We survey sewers and drains for town councils and build our own field equipment.
We need a six-wheeled pipe inspection crawler: a tethered camera vehicle, driven from the van.

1. It must enter a 400 mm round pipe. In pipes of 500 to 800 mm the camera must reach the pipe's axis, adjusted from the van during a run.
2. The camera must look along the pipe and square at the wall at any clock position, with its own light. The driver must also see behind when reversing.
3. It must do 20 m/min on the level, steer, and tow 200 m of tether; allow 100 N.
4. With the camera down it may be 700 mm long at most, because crews turn it in 1,000 mm chambers. One person carries it: 25 kg at most.
5. Our reels give 120 V DC and 420 W at the crawler. The tether has eight cores: live, return, earth, an RS-485 pair, and a video pair with its ground. Its bulkhead socket needs an M20 x 1.5 hole.
6. It is lowered on an 8 mm screw-pin shackle (1,000 N) and turned into the pipe by two hand lines (300 N each). A stuck crawler is winched out backwards at 1,000 N.
7. It works under water, in silt and grit, from -10 to 50 °C, to IP68. The driver must be warned of a leak.
8. Our street locators listen at 512 Hz and must find it.
9. Crews must be able to change a wheel or a lamp at the van with hand tools.
10. We need 60 a year, at no more than 15,000 euros each for parts, machining and assembly.
11. The maker is a small precision machine shop with one fitter. We will pay for one simple mould, but for no casting patterns or dies.

**Design reasoning**

**What the pipe sizes ask of the camera**

The tyres touch a round pipe at the edge of their tread, 98 mm from the middle. The pipe's axis then lies √(R² − 98²) above the wheels' floor line: 174 mm in a 400 pipe, 230 in a 500 and 388 in an 800. The camera therefore has to rise at least 158 mm. With the camera down, everything must pass under the roof of the 400 pipe, which is at 370 mm over the lamps' edges.

**Two motors, six driven wheels**

The wheels are 120 mm across on a 155 mm pitch, which leaves 35 mm between tyres. One gearmotor per wheel would need six motors and six drivers, which the price aim argues against. The chosen motor is also 134 mm long, while the tub between the wheels is 102 mm wide, so it can't lie crosswise. Two 48 V, 73 W motors with 80:1 heads lie side by side along the hull, and a stock 2:1 bevel pair turns each middle axle.

Chains to the outer axles would need two sprocket rows and tensioners behind a sealed cover. I use five spur gears a side, module 1.25 with 62 teeth. Their 77.5 mm pitch diameter is half the axle pitch, and the two idlers keep all wheels turning the same way.

- Speed: 10,700 / 80 / 2 = 67 rpm, or 25 m/min.
- Pull: 6 N m rated a side / 0.06 m = 100 N, so 200 N in all against 100 N of tether.
- Skid steering at 18 kg and a friction of 0.8: four outer wheels × 29.5 N × 0.8 × 0.155 m = 14.6 N m. Over a 182 mm track that is 80 N, or 4.8 N m a side.
- Teeth: 11 N m peak / 38.75 mm = 284 N. On teeth 5 mm wide this bends the root at about 110 MPa, which suits case-hardened 16MnCr5.

**A lift that keeps the head level**

A single-stage mast with 158 mm of stroke and some 50 mm of overlap would stand over 200 mm tall where the motors lie, and would drag grit through a sliding seal. A single 310 mm arm would tilt the head 33 degrees between the 500 and the 800 pipe. A parallelogram of 310 mm arms keeps it level and has only turning joints. From 7 to 55 degrees it carries the camera axis from 210 to 425 mm.

Even a head of 3.5 kg needs 34 N × 0.31 m = 10.5 N m near the bottom, and the arms bring this to roughly 12 N m. A 12 V, 15 W motor, a 250:1 head and a 40:1 worm give about 30 N m, and I rate the lift at 16. The worm's lead angle of 4.5 degrees should lock itself, so no brake is fitted. Two gas springs help, but I don't count them.

A slip hub set to 20 N m protects the lift when the camera strikes something. At the bottom, with the head's weight balanced, this allows 65 N at the lens. That acts 148 mm ahead of the front pivots, while the arm lines are only 16 mm apart, so the arms see about 600 N. For this reason the travel stops 22 degrees short of the dead centre. The arms are 8 mm 7075, and the six passive pivots are hardened posts in polymer bushes.

**Looking at the wall all round**

A fork rolls endlessly on the pipe's axis and the camera swings 95 degrees each way inside it. An eighteen-way slip ring carries the leads. Both axes use the same 3 W, 455:1 gearmotor. A 6 N camera unit even 20 mm off balance needs 0.12 N m, against 0.6 rated for roll and 0.4 for swing; the rest is for seal friction. Tolerance rings slip at 1 and 0.7 N m, so a hand or a pipe joint can't strip the brass gears. Two LED lamps sit above and below the roll axis, just behind the fork, and a ring light turns with the lens.

**Keeping water out, and knowing when it gets in**

Hull and head are each filled with nitrogen at 1.2 bar and carry a pressure sensor, so a leak shows as falling pressure. Shafts run in pressure-rated lip seals on ground tracks, and covers close on O-rings. A metal hull would screen the 512 Hz sonde, so it stands outside, in an open well in the nose. Silt drains there through a slotted skid plate flush with the belly.

**Machined, not cast**

The mould budget rules out patterns, and porosity would be a risk under gas pressure. The hull is milled from one 6061 billet, with 4 mm between tub and gear pockets, and about 2 mm behind the bearing seats. Side plates, deck cover, lift arms and head housings are milled too. Shafts are turned, and ground at their seals. The one mould goes to the tyres, which are vulcanised onto turned wheels. Gearmotors, bevels, worm wheel, clutches, converters, cameras and connectors are stock items.

**Lifting and recovery**

The shackle's eye is a 10 mm rib in the deck cover with about 5 mm above its hole: 1,000 / (2 × 5 × 10) = 10 MPa in shear. The towing lug at the rear has 5.5 × 10 mm on each side of its hole: 1,000 / 110 = 9 MPa.

**Power and cables**

Converters on the hull's floor make 48 V and 12 V. At the current limits, 6 A × 48 V + 5.7 A × 12 V = 356 W, which leaves 64 W of the 420 for losses. A 5 mm cable runs to the head in a covered groove of the right rear arm, with a moulded plug at each end. The deck's leads have loops, so it lifts 80 mm before they are unplugged. The 12 V lift motor and the 48 V wheel motors plug into neighbouring boards, so its plug has three ways and theirs have two: neither fits the other's socket.

**Assembly and service**

The sonde, skid plate and middle axles go in first, then the power board and the motor unit from above. Gears, side plates and rear plate follow. The lift drive is built into the deck cover before that closes the hull. The head is built apart and joined by its arms. Each wheel comes off with one hub screw, and each lamp with two screws from behind. Taking a lamp off lets the head's nitrogen out, so the head must then be refilled.

**Check against the brief**

The pump and the tail line are kit, without which no crawler may go out.

1. *Pipes:* met. Lowered, the crawler is 292 mm high, 78 mm under the roof of a 400 pipe. The camera reaches 210 to 425 mm against 230 to 388. In the 400 pipe it sits 36 mm above the axis.
2. *View:* met at the centre of the picture in pipes from 500 mm, with endless roll, 95 degrees of swing and a rear camera. But in the 400 pipe it looks up to asin(36 / 200) = 10 degrees off square at the sides. Whether that will do is for the buyer to say; to cure it, the lowered head must sit 36 mm lower. In pipes over about 740 mm the camera must leave the axis to see the floor straight down: on the axis of an 800 pipe, the swing axis is 28 mm behind the nose's tip, which hides the floor. Lowered from 388 to 340 mm, the arms rise 169 mm and reach √(310² − 169²) = 260 mm forward instead of 221, so the camera looks down 39 − 28 = 11 mm ahead of the tip, still square at the floor. Brightness to be tested.
3. *Drive:* speed met, at 25 m/min. Steering at 20.6 kg takes 5.5 of the rated 6 N m a side, too close on a guessed friction, so it has to be measured; while towing it then takes about 8.5, so only for short turns. The motors give the pull, but the tyres need a friction of 100 / 177 = 0.57; to be tested on wet, greasy pipe. Under water the closed hull alone (300 × 160 × 108 mm) lifts 51 N off them, and 100 / 126 = 0.79 is a miss on wet pipe. Ballast up to 25 kg in all, not in the model yet, would bring this to 100 / 194 = 0.52 at best, as deck, head and wheels lift too, so it has to be tested. Steering would then take 6.7 N m, over the rated 6, so only for short turns.
4. *Size and mass:* length met without the tether's plug, at 609 mm with the camera looking ahead and about 622 with it half turned. The plug may then stand 104 mm out from the rear plate; its length is to be checked. Mass is budgeted at 18 kg; a sum over the pieces comes nearer 20.6. Both meet 25 kg; to be weighed.
5. *Tether:* met if the converters are at least 85% efficient: 356 W before losses. The socket has its M20 × 1.5 hole.
6. *Handling:* met. The hand-line studs have M12 × 1.5 threads, and 18 mm shoulders to seat on, as their necks are no wider than the thread. An M8 stud that worked loose would see about 370 MPa in its thread, and bend. With a section modulus of 95 mm³ at the 9.9 mm relief, these see 300 N × 29 mm / 95 mm³ = 92 MPa, even when loose.
7. *Sealing, temperature:* to be tested, at a depth and for a time that the buyer has yet to name. The leak warning has its sensors, but cooling from 20 to -10 °C alone takes 2.2 × 30 / 293 = 0.23 bar off, so it must correct for temperature, which the program doesn't show yet.
8. *Locating:* 512 Hz met; range to be tested.
9. *Service:* met. A lamp needs only hand tools to come off, but refilling the head with nitrogen would take a bottle. The kit therefore has a hand pump with a drying cartridge, as dry air serves too once it has flushed the damp air out. The head holds about 0.4 litres, so a fill to 1.2 bar takes 0.4 × 1.2 / 0.1 = 5 strokes of a 0.1 litre pump. Five fills, each let out again, leave 1 / 2.2⁵ = 2% of the damp air, and the sixth stays in.
10. *Cost:* not costed. Parts, machining and the fitter's hours must be summed against the 15,000 euros before release. Two drive motors, repeated gears and stock drives serve it.
11. *Tooling:* met, with one tyre mould.

My trade-offs:
- The belly clears a flat floor by only 7 mm.
- The wheels have no mechanical brake, so with the supply cut only gear friction and the tether would hold it on a slope. A relay on the drive board therefore shorts each wheel motor when the supply fails, so that the crawler only creeps. The 12 V supply holds it open, because motors that are dragged along would keep the 48 V up; how fast, and whether motor and relay stand the short at full speed, has to be tested.
- The crawler should hang 18 to 33 degrees nose down, where it spans about 630 to 650 mm with the camera down. It must be tipped steeper to pass a 600 mm manhole frame. The kit's tail line on the towing lug does that, so that nobody leans over the shaft.

design.py (build123d, millimetres) builds the pieces and their assembly, and ends with product, the parts list, where each made piece names the folder of its shop programs. Its other words: bodies: what moves as one, the first standing still; joins: how the copies of a body hold; joints: a tree, each at 0 in the pose drawn; stops: copies that meet at the end of a range; loops: pins that close a linkage; couples: gears, screws, belts and cables; rolls: how it runs on the floor; cables: drawn only; order: each copy with the way it comes from, and how far; show: about six seconds of the product at work; along: threaded on before the wire is fixed; yearly: how many are made in a year; spec: the ratings, loads, sizes and flows of such a product; drives: what moves each axis; tools: tool points with their payload. Part 1 of 4:

FILE: design.py
"""Six-wheeled pipe inspection crawler: skid-steered hull, parallelogram lift, roll-and-swing camera.

X points forward, Y to the left and Z up, from the floor under the middle axle.
"""
import math
from functools import cache

from build123d import *


# ---------------------------------------------------------------- standards
PITCH = {2: 0.4, 2.5: 0.45, 3: 0.5, 4: 0.7, 5: 0.8, 6: 1.0, 8: 1.25, 10: 1.0, 12: 1.5, 16: 1.5, 20: 1.5, 35: 1.5}
CLEAR = {2: 2.4, 2.5: 2.9, 3: 3.4, 4: 4.5}  # ISO 273, medium
CAP_HEAD = {2: 3.8, 2.5: 4.5, 3: 5.5, 4: 7}  # ISO 4762
SUNK_HEAD = {3: 6.72, 4: 8.96}  # ISO 10642
BEARINGS = {6001: (12, 28, 8, 17.1, 22.9), 6800: (10, 19, 5, 12.9, 16.1), 6802: (15, 24, 5, 17.9, 21.1), 6805: (25, 37, 7, 28.8, 33.2), 6902: (15, 28, 7, 19.2, 23.8),
            6903: (17, 30, 7, 21.2, 25.8)}  # bore, outside, width, the rings' lands
GROOVES = {1: (1.4, 0.75), 1.5: (2.1, 1.15), 2: (2.7, 1.5)}  # O-ring cord: width and depth of its groove
KEYS = {8: (2, 16, 1.2, 1), 12: (4, 10, 2.5, 1.8), 18: (6, 20, 3.5, 2.8)}  # DIN 6885 A, by shaft: width, length, depth in the shaft and in the hub
LEAD_IN = 0.4
PRESS, GLUE_GAP, SLIP_CLUTCH_GAP = 0.03, 0.04, 1
IDLER_SEAT_D = BEARINGS[6001][1] - 0.02  # N7
LIFT_SEAT_D = BEARINGS[6902][1] - 0.01  # M7, for a thin ring
HULL_SEAT_D, PLATE_SEAT_D, PINION_SEAT_D, WORM_SEAT_D, ROLL_SEAT_D = (BEARINGS[size][1] for size in (6001, 6903, 6802, 6800, 6805))  # H7: these outer rings slide in by hand

# ---------------------------------------------------------------- wheels
TYRE_R, AXLE_PITCH = 60, 155
AXLE_Z = TYRE_R
AXLE_X = (-AXLE_PITCH, 0, AXLE_PITCH)
IDLER_X = (-AXLE_PITCH / 2, AXLE_PITCH / 2)
TYRE_Y, TYRE_WIDTH, TREAD_WIDTH, TYRE_LIP_D = 84, 34, 14, 92
TREAD_GROOVES, TREAD_DEPTH, TREAD_GAP = 36, 3, 3.4
RIM_D, RIM_WIDTH, DISH_D = 100, 20, 85
RIM_GROOVE_D, RIM_GROOVE = 97, (10, 16)  # keys the tyre, which is vulcanised on
HUB_BACK, HUB_FACE, HUB_SEAT_D, HEXAGON = 9, 23, 18, 10  # from the tyre's inner face
SPOKES, SPOKE_DEPTH, SPOKE_SLOT_R, SPOKE_SLOT, SPOKE_SLOT_ANGLE = 5, 2.5, 19, (9, 4.5), 4
SPOKE_RECESS, SPOKE_RECESS_R = [(12.5, -4), (39, -8.5), (39, 8.5), (12.5, 4)], 2.2
WHEEL_HOLLOWS = [(14, 45, 19), (20.5, 45, 21.3), (27, 44, 23.5)]  # radii and depth
HUB_SCREW_D, HUB_SCREW_HEAD, HUB_SCREW_HOLES, PIN_HOLE = 16, 12, 5, (2.5, 3)

# ---------------------------------------------------------------- hull
HULL_REAR, HULL_BOTTOM, HULL_TOP, HULL_HALF = -220, 7, 115, 80
NOSE_TIP, NOSE_CORNER, BUMPER_TOP, BUMPER_EDGE, BUMPER_BEVEL = 250, 232, 61.5, 47.5, 9
HULL_SIDE = [(HULL_REAR, HULL_BOTTOM, 10), (176, HULL_BOTTOM, 20), (NOSE_TIP, 35), (NOSE_TIP, BUMPER_TOP), (222, BUMPER_TOP, 8.5), (177, HULL_TOP, 35), (HULL_REAR, HULL_TOP)]
BUMPER_CHAMFER = 2.5  # at its two upright corners
CHIN_X, CHIN_RISE, CHIN_LEAN = 174, 31, 18  # the facet low on each side of the nose: where it begins, and in degrees how its edge rises and how it leans in
TUB_REAR, TUB_FRONT, TUB_HALF, TUB_FLOOR, TUB_R = -206, 62, 51, 11.2, 12
PEDESTAL_X, PEDESTAL_HALF, PEDESTAL_TOP = (-184.5, -75, -49), 29, 17.5  # rear, step and front of the raised floor that takes the converters' heat
LEDGE_TOP, LEDGE_Y = 20.5, 39  # thicker floor for the M4 threads of the brake resistor and the earth lugs
COLUMN_Y, COLUMN_TOP, COLUMN_WIDTH, COLUMN_SCREW_Y = 42.5, 80, 14, 47.2  # the drive unit hangs on four columns
WELL_REAR, WELL_R = 79, 10.5
HOLLOW_X, HOLLOW_TOP = (67, 100), 95  # under the well's rear lip
WELL_FLOORS = [(219, 28), (197, 19), (168, 0)]  # front end and floor; at the back the skid plate is its floor
SKID, SKID_T, SKID_GAP = (65, 172, 64, 10.5), 3, 0.2  # from, to, half width and corner of its rebate: flush, so that nothing catches in the belly
SKID_SLOT, SKID_SLOT_PITCH, SKID_SLOTS = (76, 5), 12, 8  # silt drains here
SKID_SCREWS = [(x, s * 57.5) for x in (76, 118.5, 161) for s in (-1, 1)]
SONDE_Z, SONDE_HOLE_D, SONDE_SEAL_D = 78, 12.2, 17.5  # in the open well, where no metal closes round its coil
PLATE_Y, PLATE_FRONT, PLATE_BOSS_D = 75, 208, 40
CASE_R, CASE_Y, CASE_BOSS_Y, CASE_SEAL_R = 41, 55, 62, 43.5  # gear pocket
PLATE_SCREWS = [(x, AXLE_Z + s * 49) for x in (-185, -125, -30, 30, 125, 155) for s in (-1, 1)] + [(-205, 45), (-205, 75), (201, 75), (201, 45)]  # behind the tyres
JACK_THREADS = [(s * (AXLE_PITCH + 36), AXLE_Z - s * 36) for s in (-1, 1)]  # two M4 screws push the side plate off
DECK_SCREWS = [(x, s * 60.5) for x in (-198, -163, -76, -20, 42) for s in (-1, 1)] + [(72.5, -40), (72.5, 40)]
HATCH_Z, HATCH_W, HATCH_H, HATCH_R, REAR_PLATE_T = 69, 64, 46, 8.5, 8
REAR_SCREWS = [(s * 41, HATCH_Z + k * 29) for s in (-1, 1) for k in (-1, 0, 1)]
CONNECTOR_Y, REAR_CAMERA_Y, GUARD_D, GUARD_HIGH = -12, 21, 42, 8  # the ring leaves the plug's nut free for the fingers
TOW_Z, TOW_REACH, TOW_T = 35, 16, 10
FUSE, FUSE_SCREW, EARTH = (8, 52), 15.5, (19, 86)  # y and z inside the rear plate
HULL_EARTH, DECK_EARTH, LUG_SPREAD = (-190, 44.5), (-145, -35), 65  # x and y on the tub's ledges and under the deck; degrees between stacked lugs

# ---------------------------------------------------------------- wheel drive
TRAIN_M, TRAIN_Z, TRAIN_Y, TRAIN_WIDTH, TEETH_Y = 1.25, 62, 64.5, 8, (66, 71)
AXLE_GEAR_HOLES, IDLER_GEAR_HOLES = (6, 20, 23.5), (8, 16, 25.5)  # number, diameter, radius
INNER_BEARING_Y, AXLE_SEAL_Y, DRIVE_AXLE_Y = 54, 84.5, 35
AXLE_COLLAR_D, AXLE_SEAL, AXLE_SHOULDER_D = 20, (16, 26, 7), 15  # the seal's track is smaller than the bearing that passes over it
AXLE_KEY_Y, BEVEL_KEY_Y = 67.2, 43
BEVEL_M, BEVEL_WHEEL_Z, BEVEL_PINION_Z, BEVEL_FACE = 1.5, 36, 18, 9
MOTOR_Y, MOTOR_X, MOTOR_SCREW_R = 22, -50, 16
BEVEL_WHEEL_SCREW, BEVEL_PINION_SCREW = 22, 37.5  # set screws, from the cones' apex
PINION_BEARING_X, PINION_PAD = -29.5, (77, 33, 5)  # each pinion has a bearing just behind its teeth, in a pad of the motor bracket
BRACKET_T, CRADLE_X, CRADLE_T, CRADLE_BORE, BULKHEAD_TOP = 10, -128, 8, 36.6, 86
BULKHEAD_BOTTOM = 38
BULKHEAD_X = (MOTOR_X + BRACKET_T / 2, CRADLE_X + CRADLE_T / 2)
BOARD_T = 1.6
HULL_BOARD, HULL_BOARD_X, HULL_BOARD_Y, BOARD_HOLE_Y = (132, 42, 3), sum(BULKHEAD_X) / 2, 22, 15  # main board on the right, drive board on the left
HULL_BOARD_HOLES = [(x - HULL_BOARD_X, s * BOARD_HOLE_Y) for x in BULKHEAD_X for s in (-1, 1)]
BOARD_SCREW_Y = [s * HULL_BOARD_Y + k * BOARD_HOLE_Y for s in (-1, 1) for k in (-1, 1)]
MAIN_PLUGS = {"supply": (-59, 13), "tether": (-59, 0), "head": (-54, -14), "rear camera": (-48, 6), "right encoder": (-28, 15), "left encoder": (-17, 15), "drive": (0, 15), "lift encoder": (-29, -15),
              "lift motor": (58, 10), "sonde": (58, -12)}
DRIVE_PLUGS = {"supply": (-58, -12), "right motor": (-20, -14), "left motor": (20, -14), "drive": (0, -15), "brake": (59, 16)}  # the wheel motors' plugs have two ways and the lift motor's three, so that neither fits the other's socket

# ---------------------------------------------------------------- supply
BRICK_HIGH, BRICK_PIN_LENGTH, BRICK_HOLE_D = 12.7, 4.5, 3.2
BRICKS = {  # DOSA half brick and quarter brick, pins up and inputs on the right: middle, size, holes, and pins from the first (x, y, d)
    "48 V": (-109, (61, 58, 3), [(a * 25.4, b * 24.15) for a in (-1, 1) for b in (-1, 1)], [(2.54 * k, -24.15, 1) for k in (7, 3, -3, -7)] + [(2.54 * k, 24.15, 2 if abs(k) == 7 else 1) for k in (-7, -3, 0, 3, 7)]),
    "12 V": (-166, (37, 58, 3), [(a * 13.1, b * 23.6) for a in (-1, 1) for b in (-1, 1)], [(3.81 * k, -25.4, 1) for k in (2, 0, -2)] + [(3.81 * k, 25.4, 1.5 if abs(k) == 2 else 1) for k in range(-2, 3)])}
BRICK_SCREWS = [(x + a, b) for x, _, holes, _ in BRICKS.values() for a, b in holes]
POWER_BOARD, POWER_BOARD_X, PIN_PLAY = (128, 76, 3), -140, 0.3
POWER_BOARD_HOLES = [(x - POWER_BOARD_X, y) for x, y in BRICK_SCREWS]
POWER_PLUGS = {"inlet": (-57, -21), "48 V": (-57, 28), "12 V": (-57, 14.5)}  # of four, three and two ways, so that none fits another's socket; all just inside the hatch
BRAKE_X, BRAKE, BRAKE_HIGH, BRAKE_FOOT, BRAKE_SCREW_Y = -62, (25, 38, 2), 12, 2, 15  # SOT-227

# ---------------------------------------------------------------- deck cover
FLANGE_TOP, FLANGE_FRONT, HUMP_HALF, HUMP_TOP, SHOULDER_HALF = 124, 78, 46, 192, 70
SHOULDER_SIDE = [(-214, 108), (-214, 158, 32), (-162, 158, 120), (-10, 108)]
HUMP_SIDE = [(-182, HULL_TOP), (-182, 146), (-150, HUMP_TOP, 8), (-66, HUMP_TOP, 14), (-37.5, 154.5, 25), (-20, 153), (-20, HULL_TOP)]
HOOD_ROWS = [(-60, 156, 171), (-25, 156, 169.5), (10, 156, 165.5), (45, 152.5, 159), (80, 141, 149)]  # x, height of the edge and of the crown
HOOD_CORNER = 61
CEILING = 140
DECK_ROOMS = [(-200, 2, 41, CEILING), (-202, -112, 49, 136), (-130, -72, 36, 188), (-200, -152, 41, 147), (-56, 2, 41, 147), (22, 56, 41, 147), (-45, 56, 27, 147), (-5, 42, 27, 153),
              (-168, -100, 21, 158), (-152, -100, 21, 184), (-100, -39, 21, 162)]  # from, to, half width, top
DECK_ROOM_R = 8.5
LOWERING_AT, LOWERING_D, LOWERING_SHOULDER, LOWERING_HEAD, LOWERING_THREAD, SCALLOP_D = (12, 129), 12, (18, 3), (14, 5), 11, 20  # M12 x 1.5 studs for the lines that turn the hanging crawler into the pipe
SHACKLE_AT, SHACKLE_HOLE_D, SHACKLE_RIB = (-22, 159), 10, 10
SHACKLE_POCKET, SHACKLE_FLOOR = (26, 14, 6.5), 150.5  # each side of the eye; the left one runs out at the side for the pin
PORT_X, PORT_Z, DECK_VALVE_Y, SOCKET_SEAT_D, VALVE_SEAT_D = -186, 154, 28, 28, 20  # spot faces for the arm cable's socket and the fill valve
PORT_STEM, SOCKET_HIGH, PLUG_LENGTH, PLUG_ELBOW, PLUG_THREAD = 8, 14, 34, (17, 26), 7.5  # M12 x 1 round connectors, IEC 61076-2-101

# ---------------------------------------------------------------- lift
ARM, ARM_ANGLE, LIFT_RANGE = 310, 52.2, (-45, 3)  # lowered, the linkage stays 22 degrees from its dead centre
REACH = (round(ARM * math.cos(math.radians(ARM_ANGLE))), round(ARM * math.sin(math.radians(ARM_ANGLE))))
FRONT_FOOT, REAR_FOOT = (-101, 161), (-143, 172)
FRONT_TOP, REAR_TOP = ((x + REACH[0], z + REACH[1]) for x, z in (FRONT_FOOT, REAR_FOOT))
ARM_T, FRONT_ARM_Y, REAR_ARM_Y, FOOT_T, FOOT_R, FOOT_HIGH, ARM_EDGE = 8, 65, 52, 7.5, 13, 34, 0.8
FRONT_ARM_BACK = [(-11.5, 29), (-1, 64), (21, 99), (62, 146), (112, 193)]
FRONT_ARM_BREAST = [(15.5, 29), (27, 61), (48.5, 95), (82, 135), (116, 174)]
FRONT_ARM_BELLY = [(128, 173.5), (148, 180.5), (173, 202), (190, 227)]
EYE_ENDS, EYE_BELLY = [(129, 190.5, 3.2), (179, 231, 3)], [(152, 193.5), (168, 209)]
REAR_ARM_BACK = [(-12, 18), (-7.5, 51), (10, 91), (51, 141), (112, 198)]
REAR_ARM_BREAST = [(6.5, 19), (10.5, 47), (27.5, 86), (65.5, 134), (122.5, 190), (160, 221), (177, 233.5)]
TIP_R, REAR_FOOT_R = 9, 9.5
BOSS_D, BOSS_OUT, BOSS_SEAT_D, BOSS_IN = 40, 57, 36, 35
BOSS_END, BOSS_SEAL_Y, BOSS_CLIP_Y, BOSS_CLIP = 32.5, 43, 36, (33.5, 39, 1.25)  # its retaining ring: groove, outside, thickness
BOSS_SCREW_Y = 38.5  # a set screw keeps it from turning
POST_D, CAP_D, CAP_T = 8, 12, 2.5
POST_KINDS = {"rear": (6, 8, 12, 10), "front": (8, 11, 14, 12)}  # thread, its length, collar, flats
LIFT_STOP, LIFT_STOP_D = (-111.3, 186.4), 9  # the rear arms rest on it when the lift is down
BUSH_D, BUSH_FLANGE, BUSH_LENGTH = 10, 1, 6
SHAFT_CAP_D, SHAFT_CAP_T, ARM_KEY_Y = 18, 3.5, 63.5
SPRING_FOOT, SPRING_TOP, SPRING_Y = (-55, 146), (27.5, 341), 55.5
SPRING_TUBE_D, SPRING_ROD_D, SPRING_TUBE, SPRING_NECK = 18, 8, 130, 11
SPRING_END = (14, 10, 10)  # the rod's round foot: diameter, across its flats, length below the ball
CABLE_WAY = [(-0.5, 52), (17, 89), (56.5, 138), (96, 176)]  # in the right rear arm
WORM_M, WORM_WHEEL_Z, WORM_D, WORM_LENGTH, WORM_WHEEL_WIDTH = 1.25, 40, 16, 24, 12
WORM_Z = FRONT_FOOT[1] - (WORM_M * WORM_WHEEL_Z + WORM_D) / 2
WORM_LEAD = math.pi * WORM_M
WORM_HELIX = round(math.degrees(math.atan(WORM_M / WORM_D)), 1)
WORM_SPAN, WORM_SCREW, WORM_FRONT, WORM_HALF = 27, 23, 41, 32  # from the middle of the mesh
WORM_TROUGH, WORM_TROUGH_FLOOR = (2 * WORM_SPAN, 42, 4.5), 2  # packed to the worm's axis with 15 g of NLGI 2 grease
THRUST_BEARING, WORM_SHIM = (10, 18, 5.5), (10, 13, 0.5)  # bore, outside, width
WORM_THRUST = WORM_SPAN + BEARINGS[6800][2] + WORM_SHIM[2]
WORM_REAR = -WORM_THRUST - THRUST_BEARING[2]
WORM_BRACKET_SCREWS = [(x, s * 27) for x in (-34, 35) for s in (-1, 1)]
SLIP_HUB_D, SLIP_HUB_SEAT_D, SLIP_HUB_Y, SLIP_HUB_THREAD, SLIP_HUB_SCREW = 45, 35, (-13, 20), 9, -9
WORM_CAP_SCREW_Y, LIFT_MOTOR_SCREW_Y, ENCODER_Y, ENCODER_SCREW_X = 20, 13, -25, 18

# ---------------------------------------------------------------- head: heights from the roll axis
HEAD_Z = FRONT_TOP[1] + 10
CARRIER_REAR, CARRIER_FRONT, CARRIER_HALF = 41, 96, 38
LAMP_Z, LAMP_HALF, LAMP_HIGH, LAMP_FRONT, LAMP_FLOOR = 59.5, 40, 45, 103, 92
LAMP_BACK = {1: 83, -1: 74}  # upper, lower; the lower seat within reach of the groove cutter
LAMP_SCREW_Y, LAMP_BOARD, LAMP_LIP = 22, (52, 29, 4), 1.5  # the block's lip keeps the window on the core's O-ring
LAMP_POCKET, LAMP_OPENING, LAMP_SEAL, LAMP_WINDOW, LAMP_CORE = 0.5, 1, 2.7, 4.3, 5.5  # by how much each is larger all round than the board
BLOCK_SCREW_Y, BLOCK_SCREW_GRIP = 35, 20  # a lamp comes off whole, by two screws from behind
LAMP_ROOM, LAMP_ROOM_X, LAMP_WIRE_Z, WINDOW_T = (51, 28, 6.5), 46, -9, 3
LAMP_WAYS = [((72, 13, 47), 35, 54), ((53, 13, -47), 130, 16)]  # start, degrees from straight down, depth
SLOT_X, SLOT_W, SLOT_Z, SLOT_DEPTH, SLOT_EDGE = 67, 18, (-36, 38), 12, 1
BOX_REAR, BOX_STEP, BOX_SEAM, BOX_FRONT, BOX_BOTTOM, BOX_TOP, BOX_LOW, NECK_HALF = -18, -4, 5, 22, -48, 19, 11, 30
BOX_ROOM, BOX_ROOM_Z, BOX_FLOOR, BOX_WALL = (62, 47, 8.5), -16.5, 52, 6
BOX_SCREWS = [(s * 33.5, z) for s in (-1, 1) for z in (-43.5, 14.5)]
HEAD_BOARD, HEAD_BOARD_X, HEAD_SOCKET, HEAD_PLUG_DROOP, HEAD_VALVE = (60, 45, 8), -9, (12, -10), 20, (-10, -31)
HEAD_BOARD_HOLES = [(a * 26, b * 15) for a in (-1, 1) for b in (-1, 1)]
HEAD_PLUGS, LAMP_PLUG = {"cable": (-12, 17), "slip ring": (10.5, 17), "roll motor": (-15, -17.5), "upper lamp": (25, 5), "lower lamp": (25, -5), "roll home": (-4.3, -17.5)}, (-10, -9)
HEAD_M, PINION_Z, ROLL_GEAR_Z, SWING_GEAR_Z, PINION_WIDTH = 0.8, 17, 38, 30, 6
ROLL_MOTOR_Z, ROLL_GEAR_X = -HEAD_M * (PINION_Z + ROLL_GEAR_Z) / 2, 55
ROLL_BEARING_X, MOTOR_PLATE_T, MOTOR_PLATE_SCREW_Y, SMALL_MOTOR_SCREW = (68, 87), 3, 17, 5.5
SEAL_CAP_D, SEAL_CAP_T, SEAL_CAP_SCREW_R = 59, 6, 25
FORK_HUB_X, FORK_HUB_D, FORK_SCREW_X, SPIGOT_D, SPIGOT_END = 102.5, 40, 106.7, 20, 117
SPIGOT_STEP_D, SPIGOT_STEP_X, RAMP = 21, 110, 0.87  # O-rings pass the screw holes in a wider mouth, then a ramp of 30 degrees
ROLL_SEAL, ROLL_SEAL_LIP = (24.95, 35, 6), (27, 1)  # its track is 25 h11, so that the bearing passes over it; bore and thickness of the lip that keeps it in
SPINDLE_VENT_X, FORK_SOCKET_X, FORK_VENT_D = 83, 107, 1
FORK_FLOOR, FORK_PLUG, FORK_FLANGES = 121, (8, 6), (1, 2.5)  # the plug's diameter and how deep it mates; the flanges of socket and plug
GUIDE_PIN, GUIDE_PIN_R, GUIDE_PIN_SEAT, GUIDE_HOLE = (2, 16), 6.9, 5, (2.2, 8)  # it finds its hole in the spindle 2 before the plug meets the socket
ROLL_HOME, SWING_HOME = (-5.75, -5.75), (153, 3)  # y and z, x and z of the magnets and Hall switches, which lie past the slip clutches
FORK_REAR, FORK_KNEE, FORK_HIGH, FORK_IN, FORK_OUT, SWING_X = 111, 146, 30, 27, 43, 191
CHEEK_R, CHEEK_BEVEL, CHEEK_SPLIT, ROOT_R = 23, 6, 36, 54
SWING_SLOPE, SWING_GEAR_WIDTH, SWING_RANGE = 14, 3.5, 95
SWING_SEAL, SEAL_BOSS_D, SEAL_BOSS_HIGH, SEAL_BOSS_GAP = (12, 22, 6), 26, 3, 0.5  # each seal's boss runs in a recess of the barrel, which shuts the seal in
SWING_SEAL_Y = FORK_IN - SEAL_BOSS_HIGH
SWING_BEARING_Y = SWING_SEAL_Y + SWING_SEAL[2]
SWING_JOURNAL_D, SWING_SHOULDER_Y = BEARINGS[6800][0] - 0.02, SWING_BEARING_Y - 0.05  # ground: each trunnion slides by hand into its bearing, which lies behind the seal
SWING_STEPS = (HEAD_M * SWING_GEAR_Z, 2 * HEAD_M * SWING_GEAR_Z, HEAD_M * (2.5 * SWING_GEAR_Z + PINION_Z / 2))
*SWING_IDLERS, SWING_MOTOR = [(SWING_X - d * math.cos(math.radians(SWING_SLOPE)), -d * math.sin(math.radians(SWING_SLOPE))) for d in SWING_STEPS]
WIRE_WAY, DOWEL_TIGHT, DOWEL_FREE = (123, -2), 2.98, 3.04
GEAR_GUARD_Y, GEAR_GUARD_T = CHEEK_SPLIT + SWING_GEAR_WIDTH + 0.4, 0.5  # keeps the camera's cable off the gears
WAIST_SCREW, WAIST_R = (159.6, -22.8), 5  # in the cover's lower edge, where gear room and seal draw in between the idlers
CHEEK_SCREWS, COVER_SCREWS, CHEEK_DOWELS = [(116, 24.5), (136, 24.5), (115.5, -25.5)], [(166, 19), (210.3, 0), WAIST_SCREW], [(116, 12), (126, 24.5)]
BARREL_HALF, BARREL_EDGE, BARREL_FLAT, BARREL_FRONT, BARREL_R = 26.5, 27, 14, 34, 52.5  # from the swing axis
BARREL_ROOM, BARREL_FLOOR, BARREL_STEP, TRUNNION_IN = (43, 47, 8.5), -42, 12, 18.5  # behind the step the walls are thicker, for the trunnions
FACE_D, FACE_T, RING_D, COLLAR_D, FACE_SPIGOT, FACE_SCREW_X, FACE_SCREW_Y = 76, 12, 35, 29, 14, 29.5, 9
WINDOW_D = 26  # inside the collar, which keeps the ring light off the glass
BARREL_RELIEF, BARREL_RELIEF_X, RING_DEPTH, RING_LIGHT_T, RING_WIRE_Z = 0.5, 26.7, 3.5, 2, 18.1
CAMERA_SCREWS, CAMERA_FEET, CAMERA_BASE, CAMERA_SHEET = [(a * 16.5, b * 11) for a in (-1, 1) for b in (-1, 1)], (-20, 2), -17.5, 1.5
CAMERA_FLANGE = BARREL_FRONT - FACE_SPIGOT

X, Y, Z = Vector(1, 0, 0), Vector(0, 1, 0), Vector(0, 0, 1)
UP = (Align.CENTER, Align.CENTER, Align.MIN)
SIDES = (-1, 1)  # right, left


# ================================================================ features
def side_plane(y):
    """Sketches in x and z, at that y."""
    return Plane.XZ.offset(-y)


def polar(r, degrees, centre=(0, 0)):
    return centre[0] + r * math.cos(math.radians(degrees)), centre[1] + r * math.sin(math.radians(degrees))


def outline(corners, plane=Plane.XY):
    """A polygon whose corners may have a radius as their third number."""
    with BuildSketch() as sketch:
        Polygon(*[c[:2] for c in corners], align=None)
        for x, y, r in (c for c in corners if len(c) == 3):
            fillet(sketch.vertices().sort_by_distance((x, y, 0))[0], r)
    return plane * sketch.sketch


def rounded(size, plane=Plane.XY, centre=(0, 0), grow=0):
    """A rectangle (width, height, corner radius), grown all round."""
    with BuildSketch(plane) as sketch, Locations(centre):
        RectangleRounded(size[0] + 2 * grow, size[1] + 2 * grow, size[2] + grow)
    return sketch.sketch


def tangent(a, b):
    """The straight from circle a to circle b (x, y, r) that has both on its left."""
    angle = math.degrees(math.atan2(b[1] - a[1], b[0] - a[0]) - math.acos((a[2] - b[2]) / math.dist(a[:2], b[:2])))
    return polar(a[2], angle, a), polar(b[2], angle, b), angle


def wrapped(circles, plane=Plane.XY, grow=0):
    """The outline that is drawn taut round circles (x, y, r), listed anticlockwise; one of negative radius presses on it from outside."""
    circles = [(x, y, r + grow) for x, y, r in circles]
    runs = [tangent(a, b) for a, b in zip(circles, circles[1:] + circles[:1])]
    with BuildSketch(plane) as sketch:
        with BuildLine():
            for circle, before, after in zip(circles, runs[-1:] + runs, runs):
                if circle[2]:
                    ThreePointArc(before[1], polar(circle[2], before[2] + (after[2] - before[2]) % math.copysign(360, circle[2]) / 2, circle), after[0])
                Line(after[0], after[1])
        make_face()
    return sketch.sketch


def turned(profile):
    """Revolves corners (diameter, z) about Z."""
    revolve(outline([(d / 2, z) for d, z in profile], Plane.XZ), Axis.Z)


def cut(sketch, way, depth):
    extrude(sketch, depth, dir=way, mode=Mode.SUBTRACT)


def facing(points, way):
    return Locations(*[Location(Plane(p, z_dir=way)) for p in points])


def boss(points, way, d, high):
    with facing(points, way):
        Cylinder(d / 2, high, align=UP)


def drill(points, way, d, depth):
    with facing(points, way):
        Cylinder(d / 2, depth, align=UP, mode=Mode.SUBTRACT)


def sink(points, way, d, to):
    """A 90 degree countersink from diameter d to a smaller one."""
    with facing(points, way):
        Cone(d / 2, to / 2, (d - to) / 2, align=UP, mode=Mode.SUBTRACT)


def seat(points, way, d, depth):
    """A fitting bore with its lead-in."""
    drill(points, way, d, depth)
    sink(points, way, d + 2 * LEAD_IN, d)


def tap(points, way, d, depth):
    """A blind thread; its drill goes three pitches deeper."""
    drill(points, way, d, depth)
    drill(points, way, d - PITCH[d], depth + 3 * PITCH[d])


def sunk_hole(points, way, d, depth):
    drill(points, way, CLEAR[d], depth)
    sink(points, way, SUNK_HEAD[d], CLEAR[d])


def groove(line, way, cord):
    """An O-ring's groove along line(grow)."""
    width, depth = GROOVES[cord]
    cut(line(width / 2) - line(-width / 2), way, depth)


def key_seat(z, d):
    """A key's seat on the +X side of a shaft along Z."""
    width, length, depth, _ = KEYS[d]
    with BuildSketch(Plane.YZ.offset(d / 2 - depth)) as sketch, Locations((0, z)):
        SlotOverall(length, width, rotation=90)
    cut(sketch.sketch, X, depth)


def keyway(d, z0, z1):
    with Locations((0, 0, z0)):
        Box(d / 2 + KEYS[d][3], KEYS[d][0], z1 - z0, align=(Align.MIN, Align.CENTER, Align.MIN), mode=Mode.SUBTRACT)


def flank(module, teeth, backlash):
    """Half the angle of a 20 degree involute tooth, by radius."""
    base, involute = module * teeth / 2 * math.cos(math.radians(20)), lambda a: math.tan(a) - a
    return base, lambda r: math.degrees((math.pi / 2 - backlash / module) / teeth + involute(math.radians(20)) - involute(math.acos(min(base / r, 1))))


def gear(module, teeth, z=0, backlash=0.08):
    """A spur gear's outline, with a tooth on +X."""
    base, half = flank(module, teeth, backlash)
    tip, root = module * (teeth / 2 + 1), module * (teeth / 2 - 1.25)
    radii = [max(base, root), (max(base, root) + tip) / 2, tip]
    edges = []
    for angle in (360 * k / teeth for k in range(teeth)):
        rise, fall = ([Vector(*polar(r, angle + s * half(r)), z) for r in radii] for s in (-1, 1))
        feet = [Vector(*polar(root, angle + a), z) for a in (-half(root), half(root), 180 / teeth, 360 / teeth - half(root))]
        edges += [Edge.make_three_point_arc(*rise), Edge.make_line(rise[2], fall[2]), Edge.make_three_point_arc(*fall), Edge.make_three_point_arc(*feet[1:])]
        if base > root:
            edges += [Edge.make_line(feet[0], rise[0]), Edge.make_line(fall[0], feet[1])]
    return Face(Wire(edges))


def sleeve(bore, d, z0, z1, inner=LEAD_IN, outer=0):
    """The profile of a ring whose bore and rim may be chamfered at both ends."""
    rim = [(d - 2 * outer, z0), (d, z0 + outer), (d, z1 - outer), (d - 2 * outer, z1)] if outer else [(d, z0), (d, z1)]
    return rim + ([(bore + 2 * inner, z1), (bore, z1 - inner), (bore, z0 + inner), (bore + 2 * inner, z0)] if inner else [(bore, z1), (bore, z0)])


# ================================================================ hull
FLOOR_THREADS = [*[((x, y, PEDESTAL_TOP), 3, 6.5) for x, y in BRICK_SCREWS], *[((BRAKE_X, s * BRAKE_SCREW_Y, LEDGE_TOP), 4, 7.2) for s in SIDES],
                 *[((HULL_EARTH[0], s * HULL_EARTH[1], LEDGE_TOP), 4, 8.3) for s in SIDES]]


def case_line(y):
    return lambda grow: wrapped([(x, AXLE_Z, CASE_SEAL_R) for x in (-AXLE_PITCH, AXLE_PITCH)], side_plane(y), grow)


def bay(rear, front, half, r, z, grow=0):
    """The plan of a pocket on the hull's middle line."""
    return rounded((front - rear, 2 * half, r), Plane.XY.offset(z), ((front + rear) / 2, 0), grow)


def tub_line(grow):
    return bay(TUB_REAR, TUB_FRONT, TUB_HALF, TUB_R, HULL_TOP, grow + 3.6)


def hatch_line(grow):
    return rounded((HATCH_W, HATCH_H, HATCH_R), Plane.YZ.offset(HULL_REAR), (0, HATCH_Z), grow + 3.6)


def chin_facet(s):
    along, width = X.rotate(Axis.Y, -CHIN_RISE), 20
    section = [(0, 0), (width, 0), (width, -s * width * math.tan(math.radians(CHIN_LEAN)))]
    cut(outline(section, Plane((CHIN_X, s * HULL_HALF, HULL_BOTTOM), x_dir=Y.cross(along), z_dir=along)), along, NOSE_TIP - CHIN_X)


@cache
def make_hull():
    with BuildPart() as hull:
        extrude(outline(HULL_SIDE, Plane.XZ), HULL_HALF, both=True)
        for s in SIDES:
            # V-shaped bumper with a bevelled top, and the rebate for the side plate
            edge = Vector(NOSE_CORNER - NOSE_TIP, s * HULL_HALF, 0)
            section = [(NOSE_TIP, 0), (NOSE_TIP + 20, 0), (NOSE_TIP + 20, 2 * BUMPER_TOP - BUMPER_EDGE), (NOSE_TIP - 2 * BUMPER_BEVEL, 2 * BUMPER_TOP - BUMPER_EDGE), (NOSE_TIP, BUMPER_EDGE)]
            cut(outline(section, Plane.XZ), edge.normalized(), edge.length + 5)
            corner = Vector(NOSE_CORNER, s * HULL_HALF)
            cut(outline([tuple(corner + way * BUMPER_CHAMFER)[:2] for way in (-X, -edge.normalized(), X + s * Y)]), Z, BUMPER_TOP)
            chin_facet(s)
            cut(outline([(HULL_REAR, 0), (PLATE_FRONT, 0), (PLATE_FRONT, HULL_TOP), (HULL_REAR, HULL_TOP)], side_plane(s * PLATE_Y)), s * Y, HULL_HALF)
        # the nose well, and the rebate for its skid plate
        for (front, floor), (_, top) in zip(WELL_FLOORS, [(0, HULL_TOP + 1)] + WELL_FLOORS):
            cut(bay(WELL_REAR, front, TUB_HALF, WELL_R, floor), Z, top - floor)
        cut(bay(*HOLLOW_X, TUB_HALF, WELL_R, HOLLOW_TOP), -Z, HOLLOW_TOP)
        cut(bay(*SKID, HULL_BOTTOM), Z, SKID_T)
        tap([(x, y, HULL_BOTTOM + SKID_T) for x, y in SKID_SCREWS], Z, 3, 5.8)
        # dry tub with its columns, and rear hatch
        cut(tub_line(-3.6), -Z, HULL_TOP - COLUMN_TOP)
        ends = [TUB_REAR, *sorted(x + s * COLUMN_WIDTH / 2 for x in BULKHEAD_X for s in SIDES), TUB_FRONT]
        for rear, front, half in [(TUB_REAR + TUB_R, TUB_FRONT - TUB_R, COLUMN_Y), *[(*ends[k:k + 2], TUB_HALF) for k in (0, 2, 4)]]:
            cut(bay(rear, front, half, TUB_R, COLUMN_TOP), -Z, COLUMN_TOP - LEDGE_TOP)
        tap([(x, s * COLUMN_SCREW_Y, COLUMN_TOP) for x in BULKHEAD_X for s in SIDES], -Z, 4, 7.5)
        # its floor is thin all round the pedestal
        rear, step, front = PEDESTAL_X
        cut(bay(TUB_REAR, step, LEDGE_Y, WELL_R, LEDGE_TOP), -Z, LEDGE_TOP - PEDESTAL_TOP)
        hollows = [bay(*plan, LEDGE_TOP) for plan in ((TUB_REAR, rear, LEDGE_Y, WELL_R), (front, TUB_FRONT - TUB_R, COLUMN_Y, TUB_R), (*ends[4:], TUB_HALF, TUB_R))]
        hollows += [Pos(0, s * (TUB_HALF + PEDESTAL_HALF) / 2) * bay(a + 2, b - 2, (TUB_HALF - PEDESTAL_HALF) / 2, WELL_R, LEDGE_TOP) for s in SIDES for a, b in ((rear, ends[1]), ends[2:4])]
        for hollow in hollows:
            cut(hollow, -Z, LEDGE_TOP - TUB_FLOOR)
        for spot, d, depth in FLOOR_THREADS:
            tap([spot], -Z, d, depth)
        groove(tub_line, -Z, 2)
        drill([(HOLLOW_X[0], 0, SONDE_Z)], -X, SONDE_HOLE_D, HOLLOW_X[0] - TUB_FRONT)
        tap([(x, y, HULL_TOP) for x, y in DECK_SCREWS], -Z, 4, 9)
        cut(hatch_line(-3.6), X, TUB_REAR - HULL_REAR + 1)
        groove(hatch_line, X, 2)
        tap([(HULL_REAR, y, z) for y, z in REAR_SCREWS], X, 4, 9.5)
        for s in SIDES:
            # gear pocket with its bearing and idler bosses
            axles, idlers = ([(x, s * CASE_BOSS_Y, AXLE_Z) for x in xs] for xs in (AXLE_X, IDLER_X))
            cut(case_line(s * PLATE_Y)(CASE_R - CASE_SEAL_R), -s * Y, PLATE_Y - CASE_Y)
            boss(axles, -s * Y, 38, CASE_BOSS_Y - CASE_Y)
            boss(idlers, -s * Y, 22, CASE_BOSS_Y - CASE_Y)
            seat(axles, -s * Y, HULL_SEAT_D, CASE_BOSS_Y - INNER_BEARING_Y)
            drill(axles, -s * Y, 24, CASE_BOSS_Y - INNER_BEARING_Y + 0.8)
            drill(axles[1:2], -s * Y, 24, CASE_BOSS_Y - TUB_HALF)
            seat(idlers, -s * Y, 10, 8)
            groove(case_line(s * PLATE_Y), -s * Y, 2)
            tap([(x, s * PLATE_Y, z) for x, z in PLATE_SCREWS], -s * Y, 3, 8)
    return hull.part


def make_skid_plate():
    with BuildPart() as plate:
        extrude(bay(*SKID, 0, -SKID_GAP), SKID_T)
        with BuildSketch(), Locations((sum(SKID[:2]) / 2, 0)), GridLocations(0, SKID_SLOT_PITCH, 1, SKID_SLOTS):
            SlotOverall(*SKID_SLOT)
        extrude(amount=SKID_T, mode=Mode.SUBTRACT)
        sunk_hole([(x, y, 0) for x, y in SKID_SCREWS], Z, 3, SKID_T)
    return plate.part


@cache
def make_right_side_plate():
    with BuildPart() as plate:
        extrude(outline(HULL_SIDE, side_plane(-PLATE_Y)), HULL_HALF - PLATE_Y, dir=-Y)
        split(bisect_by=Plane.YZ.offset(PLATE_FRONT - 0.1), keep=Keep.BOTTOM)
        chin_facet(-1)
        inside, outside = ([(x, -y, AXLE_Z) for x in AXLE_X] for y in (PLATE_Y, AXLE_SEAL_Y + AXLE_SEAL[2]))
        boss(inside, -Y, PLATE_BOSS_D, AXLE_SEAL_Y + AXLE_SEAL[2] - PLATE_Y)
        seat(inside, -Y, PLATE_SEAT_D, BEARINGS[6903][2] + 0.2)
        drill(inside, -Y, 24, 20)
        seat(outside, Y, *AXLE_SEAL[1:])
        drill([(x, -PLATE_Y, z) for x, z in JACK_THREADS], -Y, 4, HULL_HALF - PLATE_Y)
        seat([(x, -PLATE_Y, AXLE_Z) for x in IDLER_X], -Y, 12, 3.5)
        sunk_hole([(x, -HULL_HALF, z) for x, z in PLATE_SCREWS], Y, 3, HULL_HALF - PLATE_Y)
    return plate.part


@cache
def make_left_side_plate():
    return mirror(make_right_side_plate(), Plane.XZ)


@cache
def make_rear_plate():
    """Closes the hatch; its ring guards the tether's plug and its lug takes the towing bridle"""
    face = -REAR_PLATE_T
    with BuildPart() as plate:
        extrude(rounded((96, 78, 6), Plane.YZ, (0, HATCH_Z - 1)), face)
        boss([(face, CONNECTOR_Y, HATCH_Z)], -X, GUARD_D, GUARD_HIGH)
        drill([(face, CONNECTOR_Y, HATCH_Z)], -X, GUARD_D - 8, GUARD_HIGH)
        extrude(wrapped([(face, -14, 0), (face, 14, 0), (face - TOW_REACH, 0, 10)], Plane.XY.offset(TOW_Z)), TOW_T / 2, both=True)
        drill([(face - TOW_REACH, 0, TOW_Z - TOW_T / 2)], Z, 9, TOW_T)
        drill([(0, CONNECTOR_Y, HATCH_Z)], -X, 20, REAR_PLATE_T)  # M20 x 1.5
        drill([(0, REAR_CAMERA_Y, HATCH_Z)], -X, 12, REAR_PLATE_T)  # M12 x 1.5
        drill([(0, y, z) for y, z in REAR_SCREWS], -X, CLEAR[4], REAR_PLATE_T)
        tap([(0, FUSE[0] + s * FUSE_SCREW, FUSE[1]) for s in SIDES], -X, 2.5, 4.5)
        boss([(face, *EARTH)], -X, 12, 4)
        tap([(0, *EARTH)], -X, 4, 7.5)
    return plate.part


def bulkhead(thickness):
    """A wall across the tub, about its middle plane: it hangs by its ears, clear of the power board, and carries two boards above."""
    half, ear, notch, r = COLUMN_Y - 0.3, TUB_HALF - 0.1, BULKHEAD_TOP - 3.6, 3.2
    outer, inner = (HULL_BOARD_Y + s * (BOARD_HOLE_Y - 3.5) for s in (1, -1))
    relief = [(half, COLUMN_TOP - 2 * r - 0.2), (half - r - 0.1, COLUMN_TOP - 2 * r - 0.2, r), (half - r - 0.1, COLUMN_TOP, r)]
    side = [(half, BULKHEAD_BOTTOM, 10), *relief, (ear, COLUMN_TOP, 0.5), (ear, BULKHEAD_TOP, 0.2), (outer, BULKHEAD_TOP), (outer, notch, r), (inner, notch, r), (inner, BULKHEAD_TOP)]
    extrude(outline(side + [(-c[0], *c[1:]) for c in side[::-1]], Plane.YZ), thickness / 2, both=True)
    drill([(0, s * COLUMN_SCREW_Y, COLUMN_TOP) for s in SIDES], Z, CLEAR[4], BULKHEAD_TOP - COLUMN_TOP)
    tap([(0, y, BULKHEAD_TOP) for y in BOARD_SCREW_Y], -Z, 3, 5.5)


MOTOR_SCREWS = [polar(MOTOR_SCREW_R, a, (s * MOTOR_Y, AXLE_Z)) for s in SIDES for a in range(45, 360, 90)]
PINION_KEY_HOLES = [(-BEVEL_PINION_SCREW - BULKHEAD_X[0], s * MOTOR_Y, AXLE_Z + PINION_PAD[1] / 2) for s in SIDES]  # the set screws go in here


@cache
def make_motor_bracket():
    with BuildPart() as bracket:
        bulkhead(BRACKET_T)
        face = PINION_BEARING_X - BULKHEAD_X[0]
        extrude(rounded(PINION_PAD, Plane.YZ, (0, AXLE_Z)), face)
        seat([(-BRACKET_T / 2, s * MOTOR_Y, AXLE_Z) for s in SIDES], X, 22, face + BRACKET_T / 2)
        seat([(face, s * MOTOR_Y, AXLE_Z) for s in SIDES], -X, PINION_SEAT_D, BEARINGS[6802][2])
        sunk_hole([(face, y, z) for y, z in MOTOR_SCREWS], -X, 3, face + BRACKET_T / 2)
        drill(PINION_KEY_HOLES, -Z, CLEAR[3], PINION_PAD[1] / 2)
    return bracket.part


@cache
def make_motor_cradle():
    with BuildPart() as cradle:
        bulkhead(CRADLE_T)
        seat([(CRADLE_T / 2, s * MOTOR_Y, AXLE_Z) for s in SIDES], -X, CRADLE_BORE, CRADLE_T)
    return cradle.part


def bare_board(size, holes, d, wire_hole=None):
    with BuildPart() as board:
        extrude(rounded(size), BOARD_T)
        drill([(x, y, 0) for x, y in holes], Z, d, BOARD_T)
        if wire_hole:
            drill([(*wire_hole[:2], 0)], Z, wire_hole[2], BOARD_T)
    return board.part


HEAD_BOARD_WIRE, LAMP_BOARD_WIRE = (HEAD_SOCKET[0], HEAD_SOCKET[1] - BOX_ROOM_Z, 10), (0, LAMP_WIRE_Z, 6)
LAMP_BOARD_HOLES = [(s * LAMP_SCREW_Y, 0) for s in SIDES]


def make_main_board():
    return bare_board(HULL_BOARD, HULL_BOARD_HOLES, 3.2)


def make_drive_board():
    return bare_board(HULL_BOARD, HULL_BOARD_HOLES, 3.2)


def make_power_board():
    with BuildPart() as board:
        add(bare_board(POWER_BOARD, POWER_BOARD_HOLES, BRICK_HOLE_D))
        for middle, *_, pins in BRICKS.values():
            for x, y, d in pins:
                drill([(middle - POWER_BOARD_X + x, y, 0)], Z, d + PIN_PLAY, BOARD_T)
    return board.part


def make_head_board():
    return bare_board(HEAD_BOARD, HEAD_BOARD_HOLES, 2.7, HEAD_BOARD_WIRE)


@cache
def make_lamp_board():
    return bare_board(LAMP_BOARD, LAMP_BOARD_HOLES, 3.2, LAMP_BOARD_WIRE)


# ================================================================ axles, gears and wheels: z is the distance from the hull's middle
AXLE_SHOULDER, AXLE_END = TYRE_Y + HUB_BACK, TYRE_Y + HUB_FACE - 0.5
AXLE_THREAD = 12
HEXAGON_BLANK = 11.4
AXLE_TRACK = (PLATE_Y + BEARINGS[6903][2] + 1, AXLE_SHOULDER - 1.4)  # hardened and ground for the seal, behind a lead-in of 20 degrees


def axle_profile(start):
    collar, journal = TRAIN_Y + TRAIN_WIDTH, BEARINGS[6903][0]
    return [(0, start), (11, start), (12, start + 0.5), (12, collar), (AXLE_COLLAR_D, collar), (AXLE_COLLAR_D, PLATE_Y), (journal, PLATE_Y), (journal, AXLE_TRACK[0] - 1),
            *[(AXLE_SEAL[0], z) for z in AXLE_TRACK], (AXLE_SHOULDER_D, AXLE_SHOULDER),
            (HEXAGON_BLANK, AXLE_SHOULDER), (HEXAGON_BLANK, AXLE_END - 0.8), (HEXAGON_BLANK - 1.6, AXLE_END), (0, AXLE_END)]


def axle(start, keys):
    with BuildPart() as part:
        turned(axle_profile(start))
        with BuildSketch(Plane.XY.offset(AXLE_SHOULDER)):
            Circle(8)
            RegularPolygon((HEXAGON - 0.1) / 2, 6, major_radius=False, mode=Mode.SUBTRACT)
        extrude(amount=AXLE_END - AXLE_SHOULDER, mode=Mode.SUBTRACT)
        tap([(0, 0, AXLE_END)], -Z, 6, AXLE_THREAD)
        for z in keys:
            key_seat(z, 12)
    return part.part


@cache
def make_axle():
    return axle(INNER_BEARING_Y, [AXLE_KEY_Y])


@cache
def make_drive_axle():
    return axle(DRIVE_AXLE_Y, [AXLE_KEY_Y, BEVEL_KEY_Y])


TRAIN_TIP, TRAIN_END = TRAIN_M * (TRAIN_Z + 2), TRAIN_Y + TRAIN_WIDTH


def gear_blank(hub, start):
    """The outside of a disc on a hub."""
    return [(hub, start), (hub, TEETH_Y[0]), (TRAIN_TIP, TEETH_Y[0]), (TRAIN_TIP, TEETH_Y[1]), (hub, TEETH_Y[1]), (hub, TRAIN_END)]


AXLE_GEAR = [(12.8, CASE_BOSS_Y), *gear_blank(19, CASE_BOSS_Y), (12.8, TRAIN_END), (12, TRAIN_END - LEAD_IN), (12, CASE_BOSS_Y + LEAD_IN)]

IDLER_GEAR = [(24, TRAIN_Y - 1.5), *gear_blank(33, TRAIN_Y - 1.5), (IDLER_SEAT_D + 2 * LEAD_IN, TRAIN_END), (IDLER_SEAT_D, TRAIN_END - LEAD_IN), (IDLER_SEAT_D, TRAIN_Y), (24, TRAIN_Y)]
IDLER_PIN = [(0, 55), (9, 55), (10 + PRESS, 55.8), (10 + PRESS, CASE_BOSS_Y), (16, CASE_BOSS_Y), (16, TRAIN_Y), (12, TRAIN_Y), (12, TRAIN_END + 0.5), (11.96, TRAIN_END + 0.6), (11.96, 77), (11, 77.5), (0, 77.5)]


def toothed(profile, module, teeth, z0, z1):
    """A turned blank with its teeth."""
    turned([(d + 1 if d == max(p[0] for p in profile) else d, z) for d, z in profile])
    extrude(gear(module, teeth, z0), z1 - z0, dir=Z, mode=Mode.INTERSECT)


def lighten(number, d, r):
    with Locations((0, 0, TRAIN_Y)), PolarLocations(r, number, start_angle=180 / number):
        Cylinder(d / 2, TRAIN_WIDTH, align=UP, mode=Mode.SUBTRACT)


@cache
def make_axle_gear():
    with BuildPart() as part:
        toothed(AXLE_GEAR, TRAIN_M, TRAIN_Z, CASE_BOSS_Y, TRAIN_END)
        lighten(*AXLE_GEAR_HOLES)
        keyway(12, CASE_BOSS_Y, TRAIN_END)
    return part.part


@cache
def make_idler_gear():
    with BuildPart() as part:
        toothed(IDLER_GEAR, TRAIN_M, TRAIN_Z, CASE_BOSS_Y, TRAIN_END)
        lighten(*IDLER_GEAR_HOLES)
    return part.part


@cache
def make_idler_pin():
    with BuildPart() as part:
        turned(IDLER_PIN)
    return part.part


# wheel, tyre and hub screw: z from the tyre's inner face, the screw's from under its head
WHEEL_BORE, WHEEL_RECESS_D = HEXAGON, 92
TYRE_SEAT = [(RIM_D, 0), (RIM_D, RIM_GROOVE[0]), *[(RIM_GROOVE_D, z) for z in RIM_GROOVE], (RIM_D, RIM_GROOVE[1]), (RIM_D, RIM_WIDTH), (DISH_D + 1, TYRE_WIDTH)]
WHEEL = [(WHEEL_RECESS_D, 0), *TYRE_SEAT, (DISH_D, TYRE_WIDTH), (HUB_SEAT_D, HUB_FACE), (WHEEL_BORE, HUB_FACE), (WHEEL_BORE, HUB_BACK), (WHEEL_RECESS_D, HUB_BACK)]
DISH_SLOPE = math.degrees(math.atan2(TYRE_WIDTH - HUB_FACE, (DISH_D - HUB_SEAT_D) / 2))


@cache
def make_wheel():
    with BuildPart(mode=Mode.PRIVATE) as recess:
        extrude(outline([(*c, SPOKE_RECESS_R) for c in SPOKE_RECESS]), 2 * TYRE_WIDTH, dir=Z)
        split(bisect_by=Plane((HUB_SEAT_D / 2, 0, HUB_FACE - SPOKE_DEPTH), z_dir=Z.rotate(Axis.Y, -DISH_SLOPE)))
    with BuildPart() as wheel:
        turned(WHEEL)
        with PolarLocations(0, SPOKES):
            add(recess.part, mode=Mode.SUBTRACT)
        for inner, outer, depth in WHEEL_HOLLOWS:
            with BuildSketch():
                Circle(outer)
                Circle(inner, mode=Mode.SUBTRACT)
            extrude(amount=depth, mode=Mode.SUBTRACT)
        with BuildSketch():
            RegularPolygon(HEXAGON / 2, 6, major_radius=False)
            with PolarLocations(SPOKE_SLOT_R, SPOKES, start_angle=SPOKE_SLOT_ANGLE):
                SlotOverall(*SPOKE_SLOT)
        extrude(amount=TYRE_WIDTH, mode=Mode.SUBTRACT)
    return wheel.part


@cache
def make_tyre():
    root = TYRE_R - TREAD_DEPTH
    with BuildPart(mode=Mode.PRIVATE) as gap:
        extrude(outline([(root, -1), (TYRE_R + 1, -1), (TYRE_R + 1, TYRE_WIDTH), (TYRE_LIP_D / 2 + 0.6, TYRE_WIDTH), (root, TREAD_WIDTH - 1)], Plane.XZ), TREAD_GAP, both=True)
        extrude(outline([(TYRE_LIP_D / 2, -0.4), (TYRE_R + 2, -TREAD_GAP * 0.6), (TYRE_R + 2, TREAD_GAP * 0.6), (TYRE_LIP_D / 2, 0.4)]), 2 * TYRE_WIDTH, both=True, mode=Mode.INTERSECT)
    with BuildPart() as tyre:
        turned(TYRE_SEAT + [(TYRE_LIP_D, TYRE_WIDTH), (2 * TYRE_R, TREAD_WIDTH), (2 * TYRE_R, 1.5), (2 * TYRE_R - 3, 0)])
        with PolarLocations(0, TREAD_GROOVES, start_angle=180 / TREAD_GROOVES):
            add(gap.part, mode=Mode.SUBTRACT)
    return tyre.part


def stud_end(d, length):
    """Corners of a thread that points down from z = 0, with its lead and its relief."""
    root, relief = round(d - 1.4 * PITCH[d], 1), 2 * PITCH[d]
    return [(0, -length), (root, -length), (d, -length + (d - root) / 2), (d, -relief), (root, -relief), (root, 0)]


HUB_SCREW_LENGTH = 11
HUB_SCREW = stud_end(6, HUB_SCREW_LENGTH) + [(HUB_SCREW_D, 0), (HUB_SCREW_D, HUB_SCREW_HEAD - 1), (HUB_SCREW_D - 2, HUB_SCREW_HEAD), (0, HUB_SCREW_HEAD)]
HUB_SCREW_PINS = [Vector(*polar(1, 360 * (k + 0.5) / HUB_SCREW_HOLES), 0) for k in range(HUB_SCREW_HOLES)]


@cache
def make_hub_screw():
    with BuildPart() as screw:
        turned(HUB_SCREW)
        for way in HUB_SCREW_PINS:  # for a pin spanner
            drill([way * HUB_SCREW_D / 2 + Z * HUB_SCREW_HEAD / 2], -way, *PIN_HOLE)
    return screw.part


# ================================================================ deck cover and lift
POST_LENGTH = {"rear": REAR_ARM_Y - BUSH_FLANGE - CARRIER_HALF, "front": FRONT_ARM_Y - BUSH_FLANGE - CARRIER_HALF}
END_PLAY = 0.1
DECK_SCREW_Z = HULL_TOP + 4.5


@cache
def deck_skin():
    with BuildPart(mode=Mode.PRIVATE) as shoulders:
        extrude(outline(SHOULDER_SIDE, Plane.XZ), SHOULDER_HALF, both=True)
        fillet([e for s in (0, -1) for e in shoulders.faces().sort_by(Axis.Y)[s].edges() if e.center().Z > SHOULDER_SIDE[0][1] + 1], 4)
        split(bisect_by=Plane.XY.offset(HULL_TOP))
    with BuildPart(mode=Mode.PRIVATE) as spine:
        for x, edge, crown in HOOD_ROWS:
            with BuildSketch(Plane.YZ.offset(x)):
                with BuildLine():
                    Polyline((-HUMP_HALF - 1, edge), (-HUMP_HALF - 1, HULL_TOP), (HUMP_HALF + 1, HULL_TOP), (HUMP_HALF + 1, edge))
                    ThreePointArc((HUMP_HALF + 1, edge), (0, crown), (-HUMP_HALF - 1, edge))
                make_face()
        loft()
        extrude(outline(HUMP_SIDE, Plane.XZ), HUMP_HALF + 1, both=True)
        plan = [(HULL_REAR, -HUMP_HALF), (HOOD_CORNER, -HUMP_HALF), (FLANGE_FRONT - 0.5, 0), (HOOD_CORNER, HUMP_HALF), (HULL_REAR, HUMP_HALF)]
        extrude(outline(plan), HUMP_TOP + 1, dir=Z, mode=Mode.INTERSECT)
    with BuildPart() as skin:
        with Locations((HULL_REAR, 0, HULL_TOP)):
            Box(FLANGE_FRONT - HULL_REAR, 2 * HULL_HALF, FLANGE_TOP - HULL_TOP, align=(Align.MIN, Align.CENTER, Align.MIN))
        fillet(skin.edges().filter_by(Axis.X).group_by(Axis.Z)[-1], 4)
        add([shoulders.part, spine.part])
    return skin.part


def post_thread(kind, spot, s):
    d, length, *_ = POST_KINDS[kind]
    tap([(spot[0], s * CARRIER_HALF, spot[1])], -s * Y, d, length + 1)


@cache
def make_deck_cover():
    with BuildPart() as cover:
        add(deck_skin())
        for rear, front, half, top in DECK_ROOMS:
            cut(bay(rear, front, half, DECK_ROOM_R, HULL_TOP), Z, top - HULL_TOP)
        drill([(x, y, HULL_TOP) for x, y in DECK_SCREWS], Z, CLEAR[4], HUMP_TOP)
        drill([(x, y, DECK_SCREW_Z) for x, y in DECK_SCREWS], Z, 8, HUMP_TOP)
        tap([(FRONT_FOOT[0] + x, y, CEILING) for x, y in WORM_BRACKET_SCREWS], Z, 4, 9.5)
        for s in SIDES:
            seat([(FRONT_FOOT[0], s * HUMP_HALF, FRONT_FOOT[1])], -s * Y, BOSS_SEAT_D, HUMP_HALF - BOSS_IN)
            drill([(FRONT_FOOT[0], s * BOSS_SCREW_Y, CEILING)], Z, 3, 5)  # M3
            drill([(REAR_FOOT[0], s * CARRIER_HALF, REAR_FOOT[1])], s * Y, POST_KINDS["rear"][2] + 1, HUMP_HALF - CARRIER_HALF)
            post_thread("rear", REAR_FOOT, s)
            tap([(SPRING_FOOT[0], s * HUMP_HALF, SPRING_FOOT[1])], -s * Y, 5, 6.5)
            boss([(LIFT_STOP[0], s * HUMP_HALF, LIFT_STOP[1])], s * Y, LIFT_STOP_D, BOSS_OUT - HUMP_HALF)
            stud = [(LOWERING_AT[0], s * HUMP_HALF, LOWERING_AT[1])]
            drill(stud, s * Y, SCALLOP_D, HULL_HALF)  # room for the line's eye
            tap(stud, -s * Y, 12, LOWERING_THREAD + 1)
        length, width, r = SHACKLE_POCKET
        for s, reach in zip(SIDES, (width, HUMP_HALF + r)):
            cut(rounded((length, reach, r), Plane.XY.offset(SHACKLE_FLOOR), (SHACKLE_AT[0], s * (SHACKLE_RIB + reach) / 2)), Z, HUMP_TOP - SHACKLE_FLOOR)
        drill([(SHACKLE_AT[0], SHACKLE_RIB / 2, SHACKLE_AT[1])], -Y, SHACKLE_HOLE_D, SHACKLE_RIB)
        for y, spot_face, d in ((0, SOCKET_SEAT_D, 16), (DECK_VALVE_Y, VALVE_SEAT_D, 10)):  # M16 x 1.5, M10 x 1
            drill([(PORT_X, y, PORT_Z)], Z, spot_face, HUMP_TOP - PORT_Z)
            drill([(PORT_X, y, PORT_Z)], -Z, d, PORT_STEM)
        tap([(*DECK_EARTH, CEILING)], Z, 4, 8.5)
    return cover.part


LOWERING_END = HULL_HALF - HUMP_HALF
LOWERING_NECK = LOWERING_END - LOWERING_HEAD[1]
LOWERING_STUD = stud_end(12, LOWERING_THREAD) + [(LOWERING_SHOULDER[0], 0), LOWERING_SHOULDER, (LOWERING_D, LOWERING_SHOULDER[1]), (LOWERING_D, LOWERING_NECK), (LOWERING_HEAD[0], LOWERING_NECK), (LOWERING_HEAD[0], LOWERING_END - 0.8), (LOWERING_HEAD[0] - 1.6, LOWERING_END), (0, LOWERING_END)]
LOWERING_PIN = (3, 8)  # diameter and place of the cross hole that it is tightened by


@cache
def make_lowering_stud():
    with BuildPart() as stud:
        turned(LOWERING_STUD)
        drill([(LOWERING_D / 2, 0, LOWERING_PIN[1])], -X, LOWERING_PIN[0], LOWERING_D)
    return stud.part


BOSS_FIT_D = BOSS_SEAT_D - 0.03
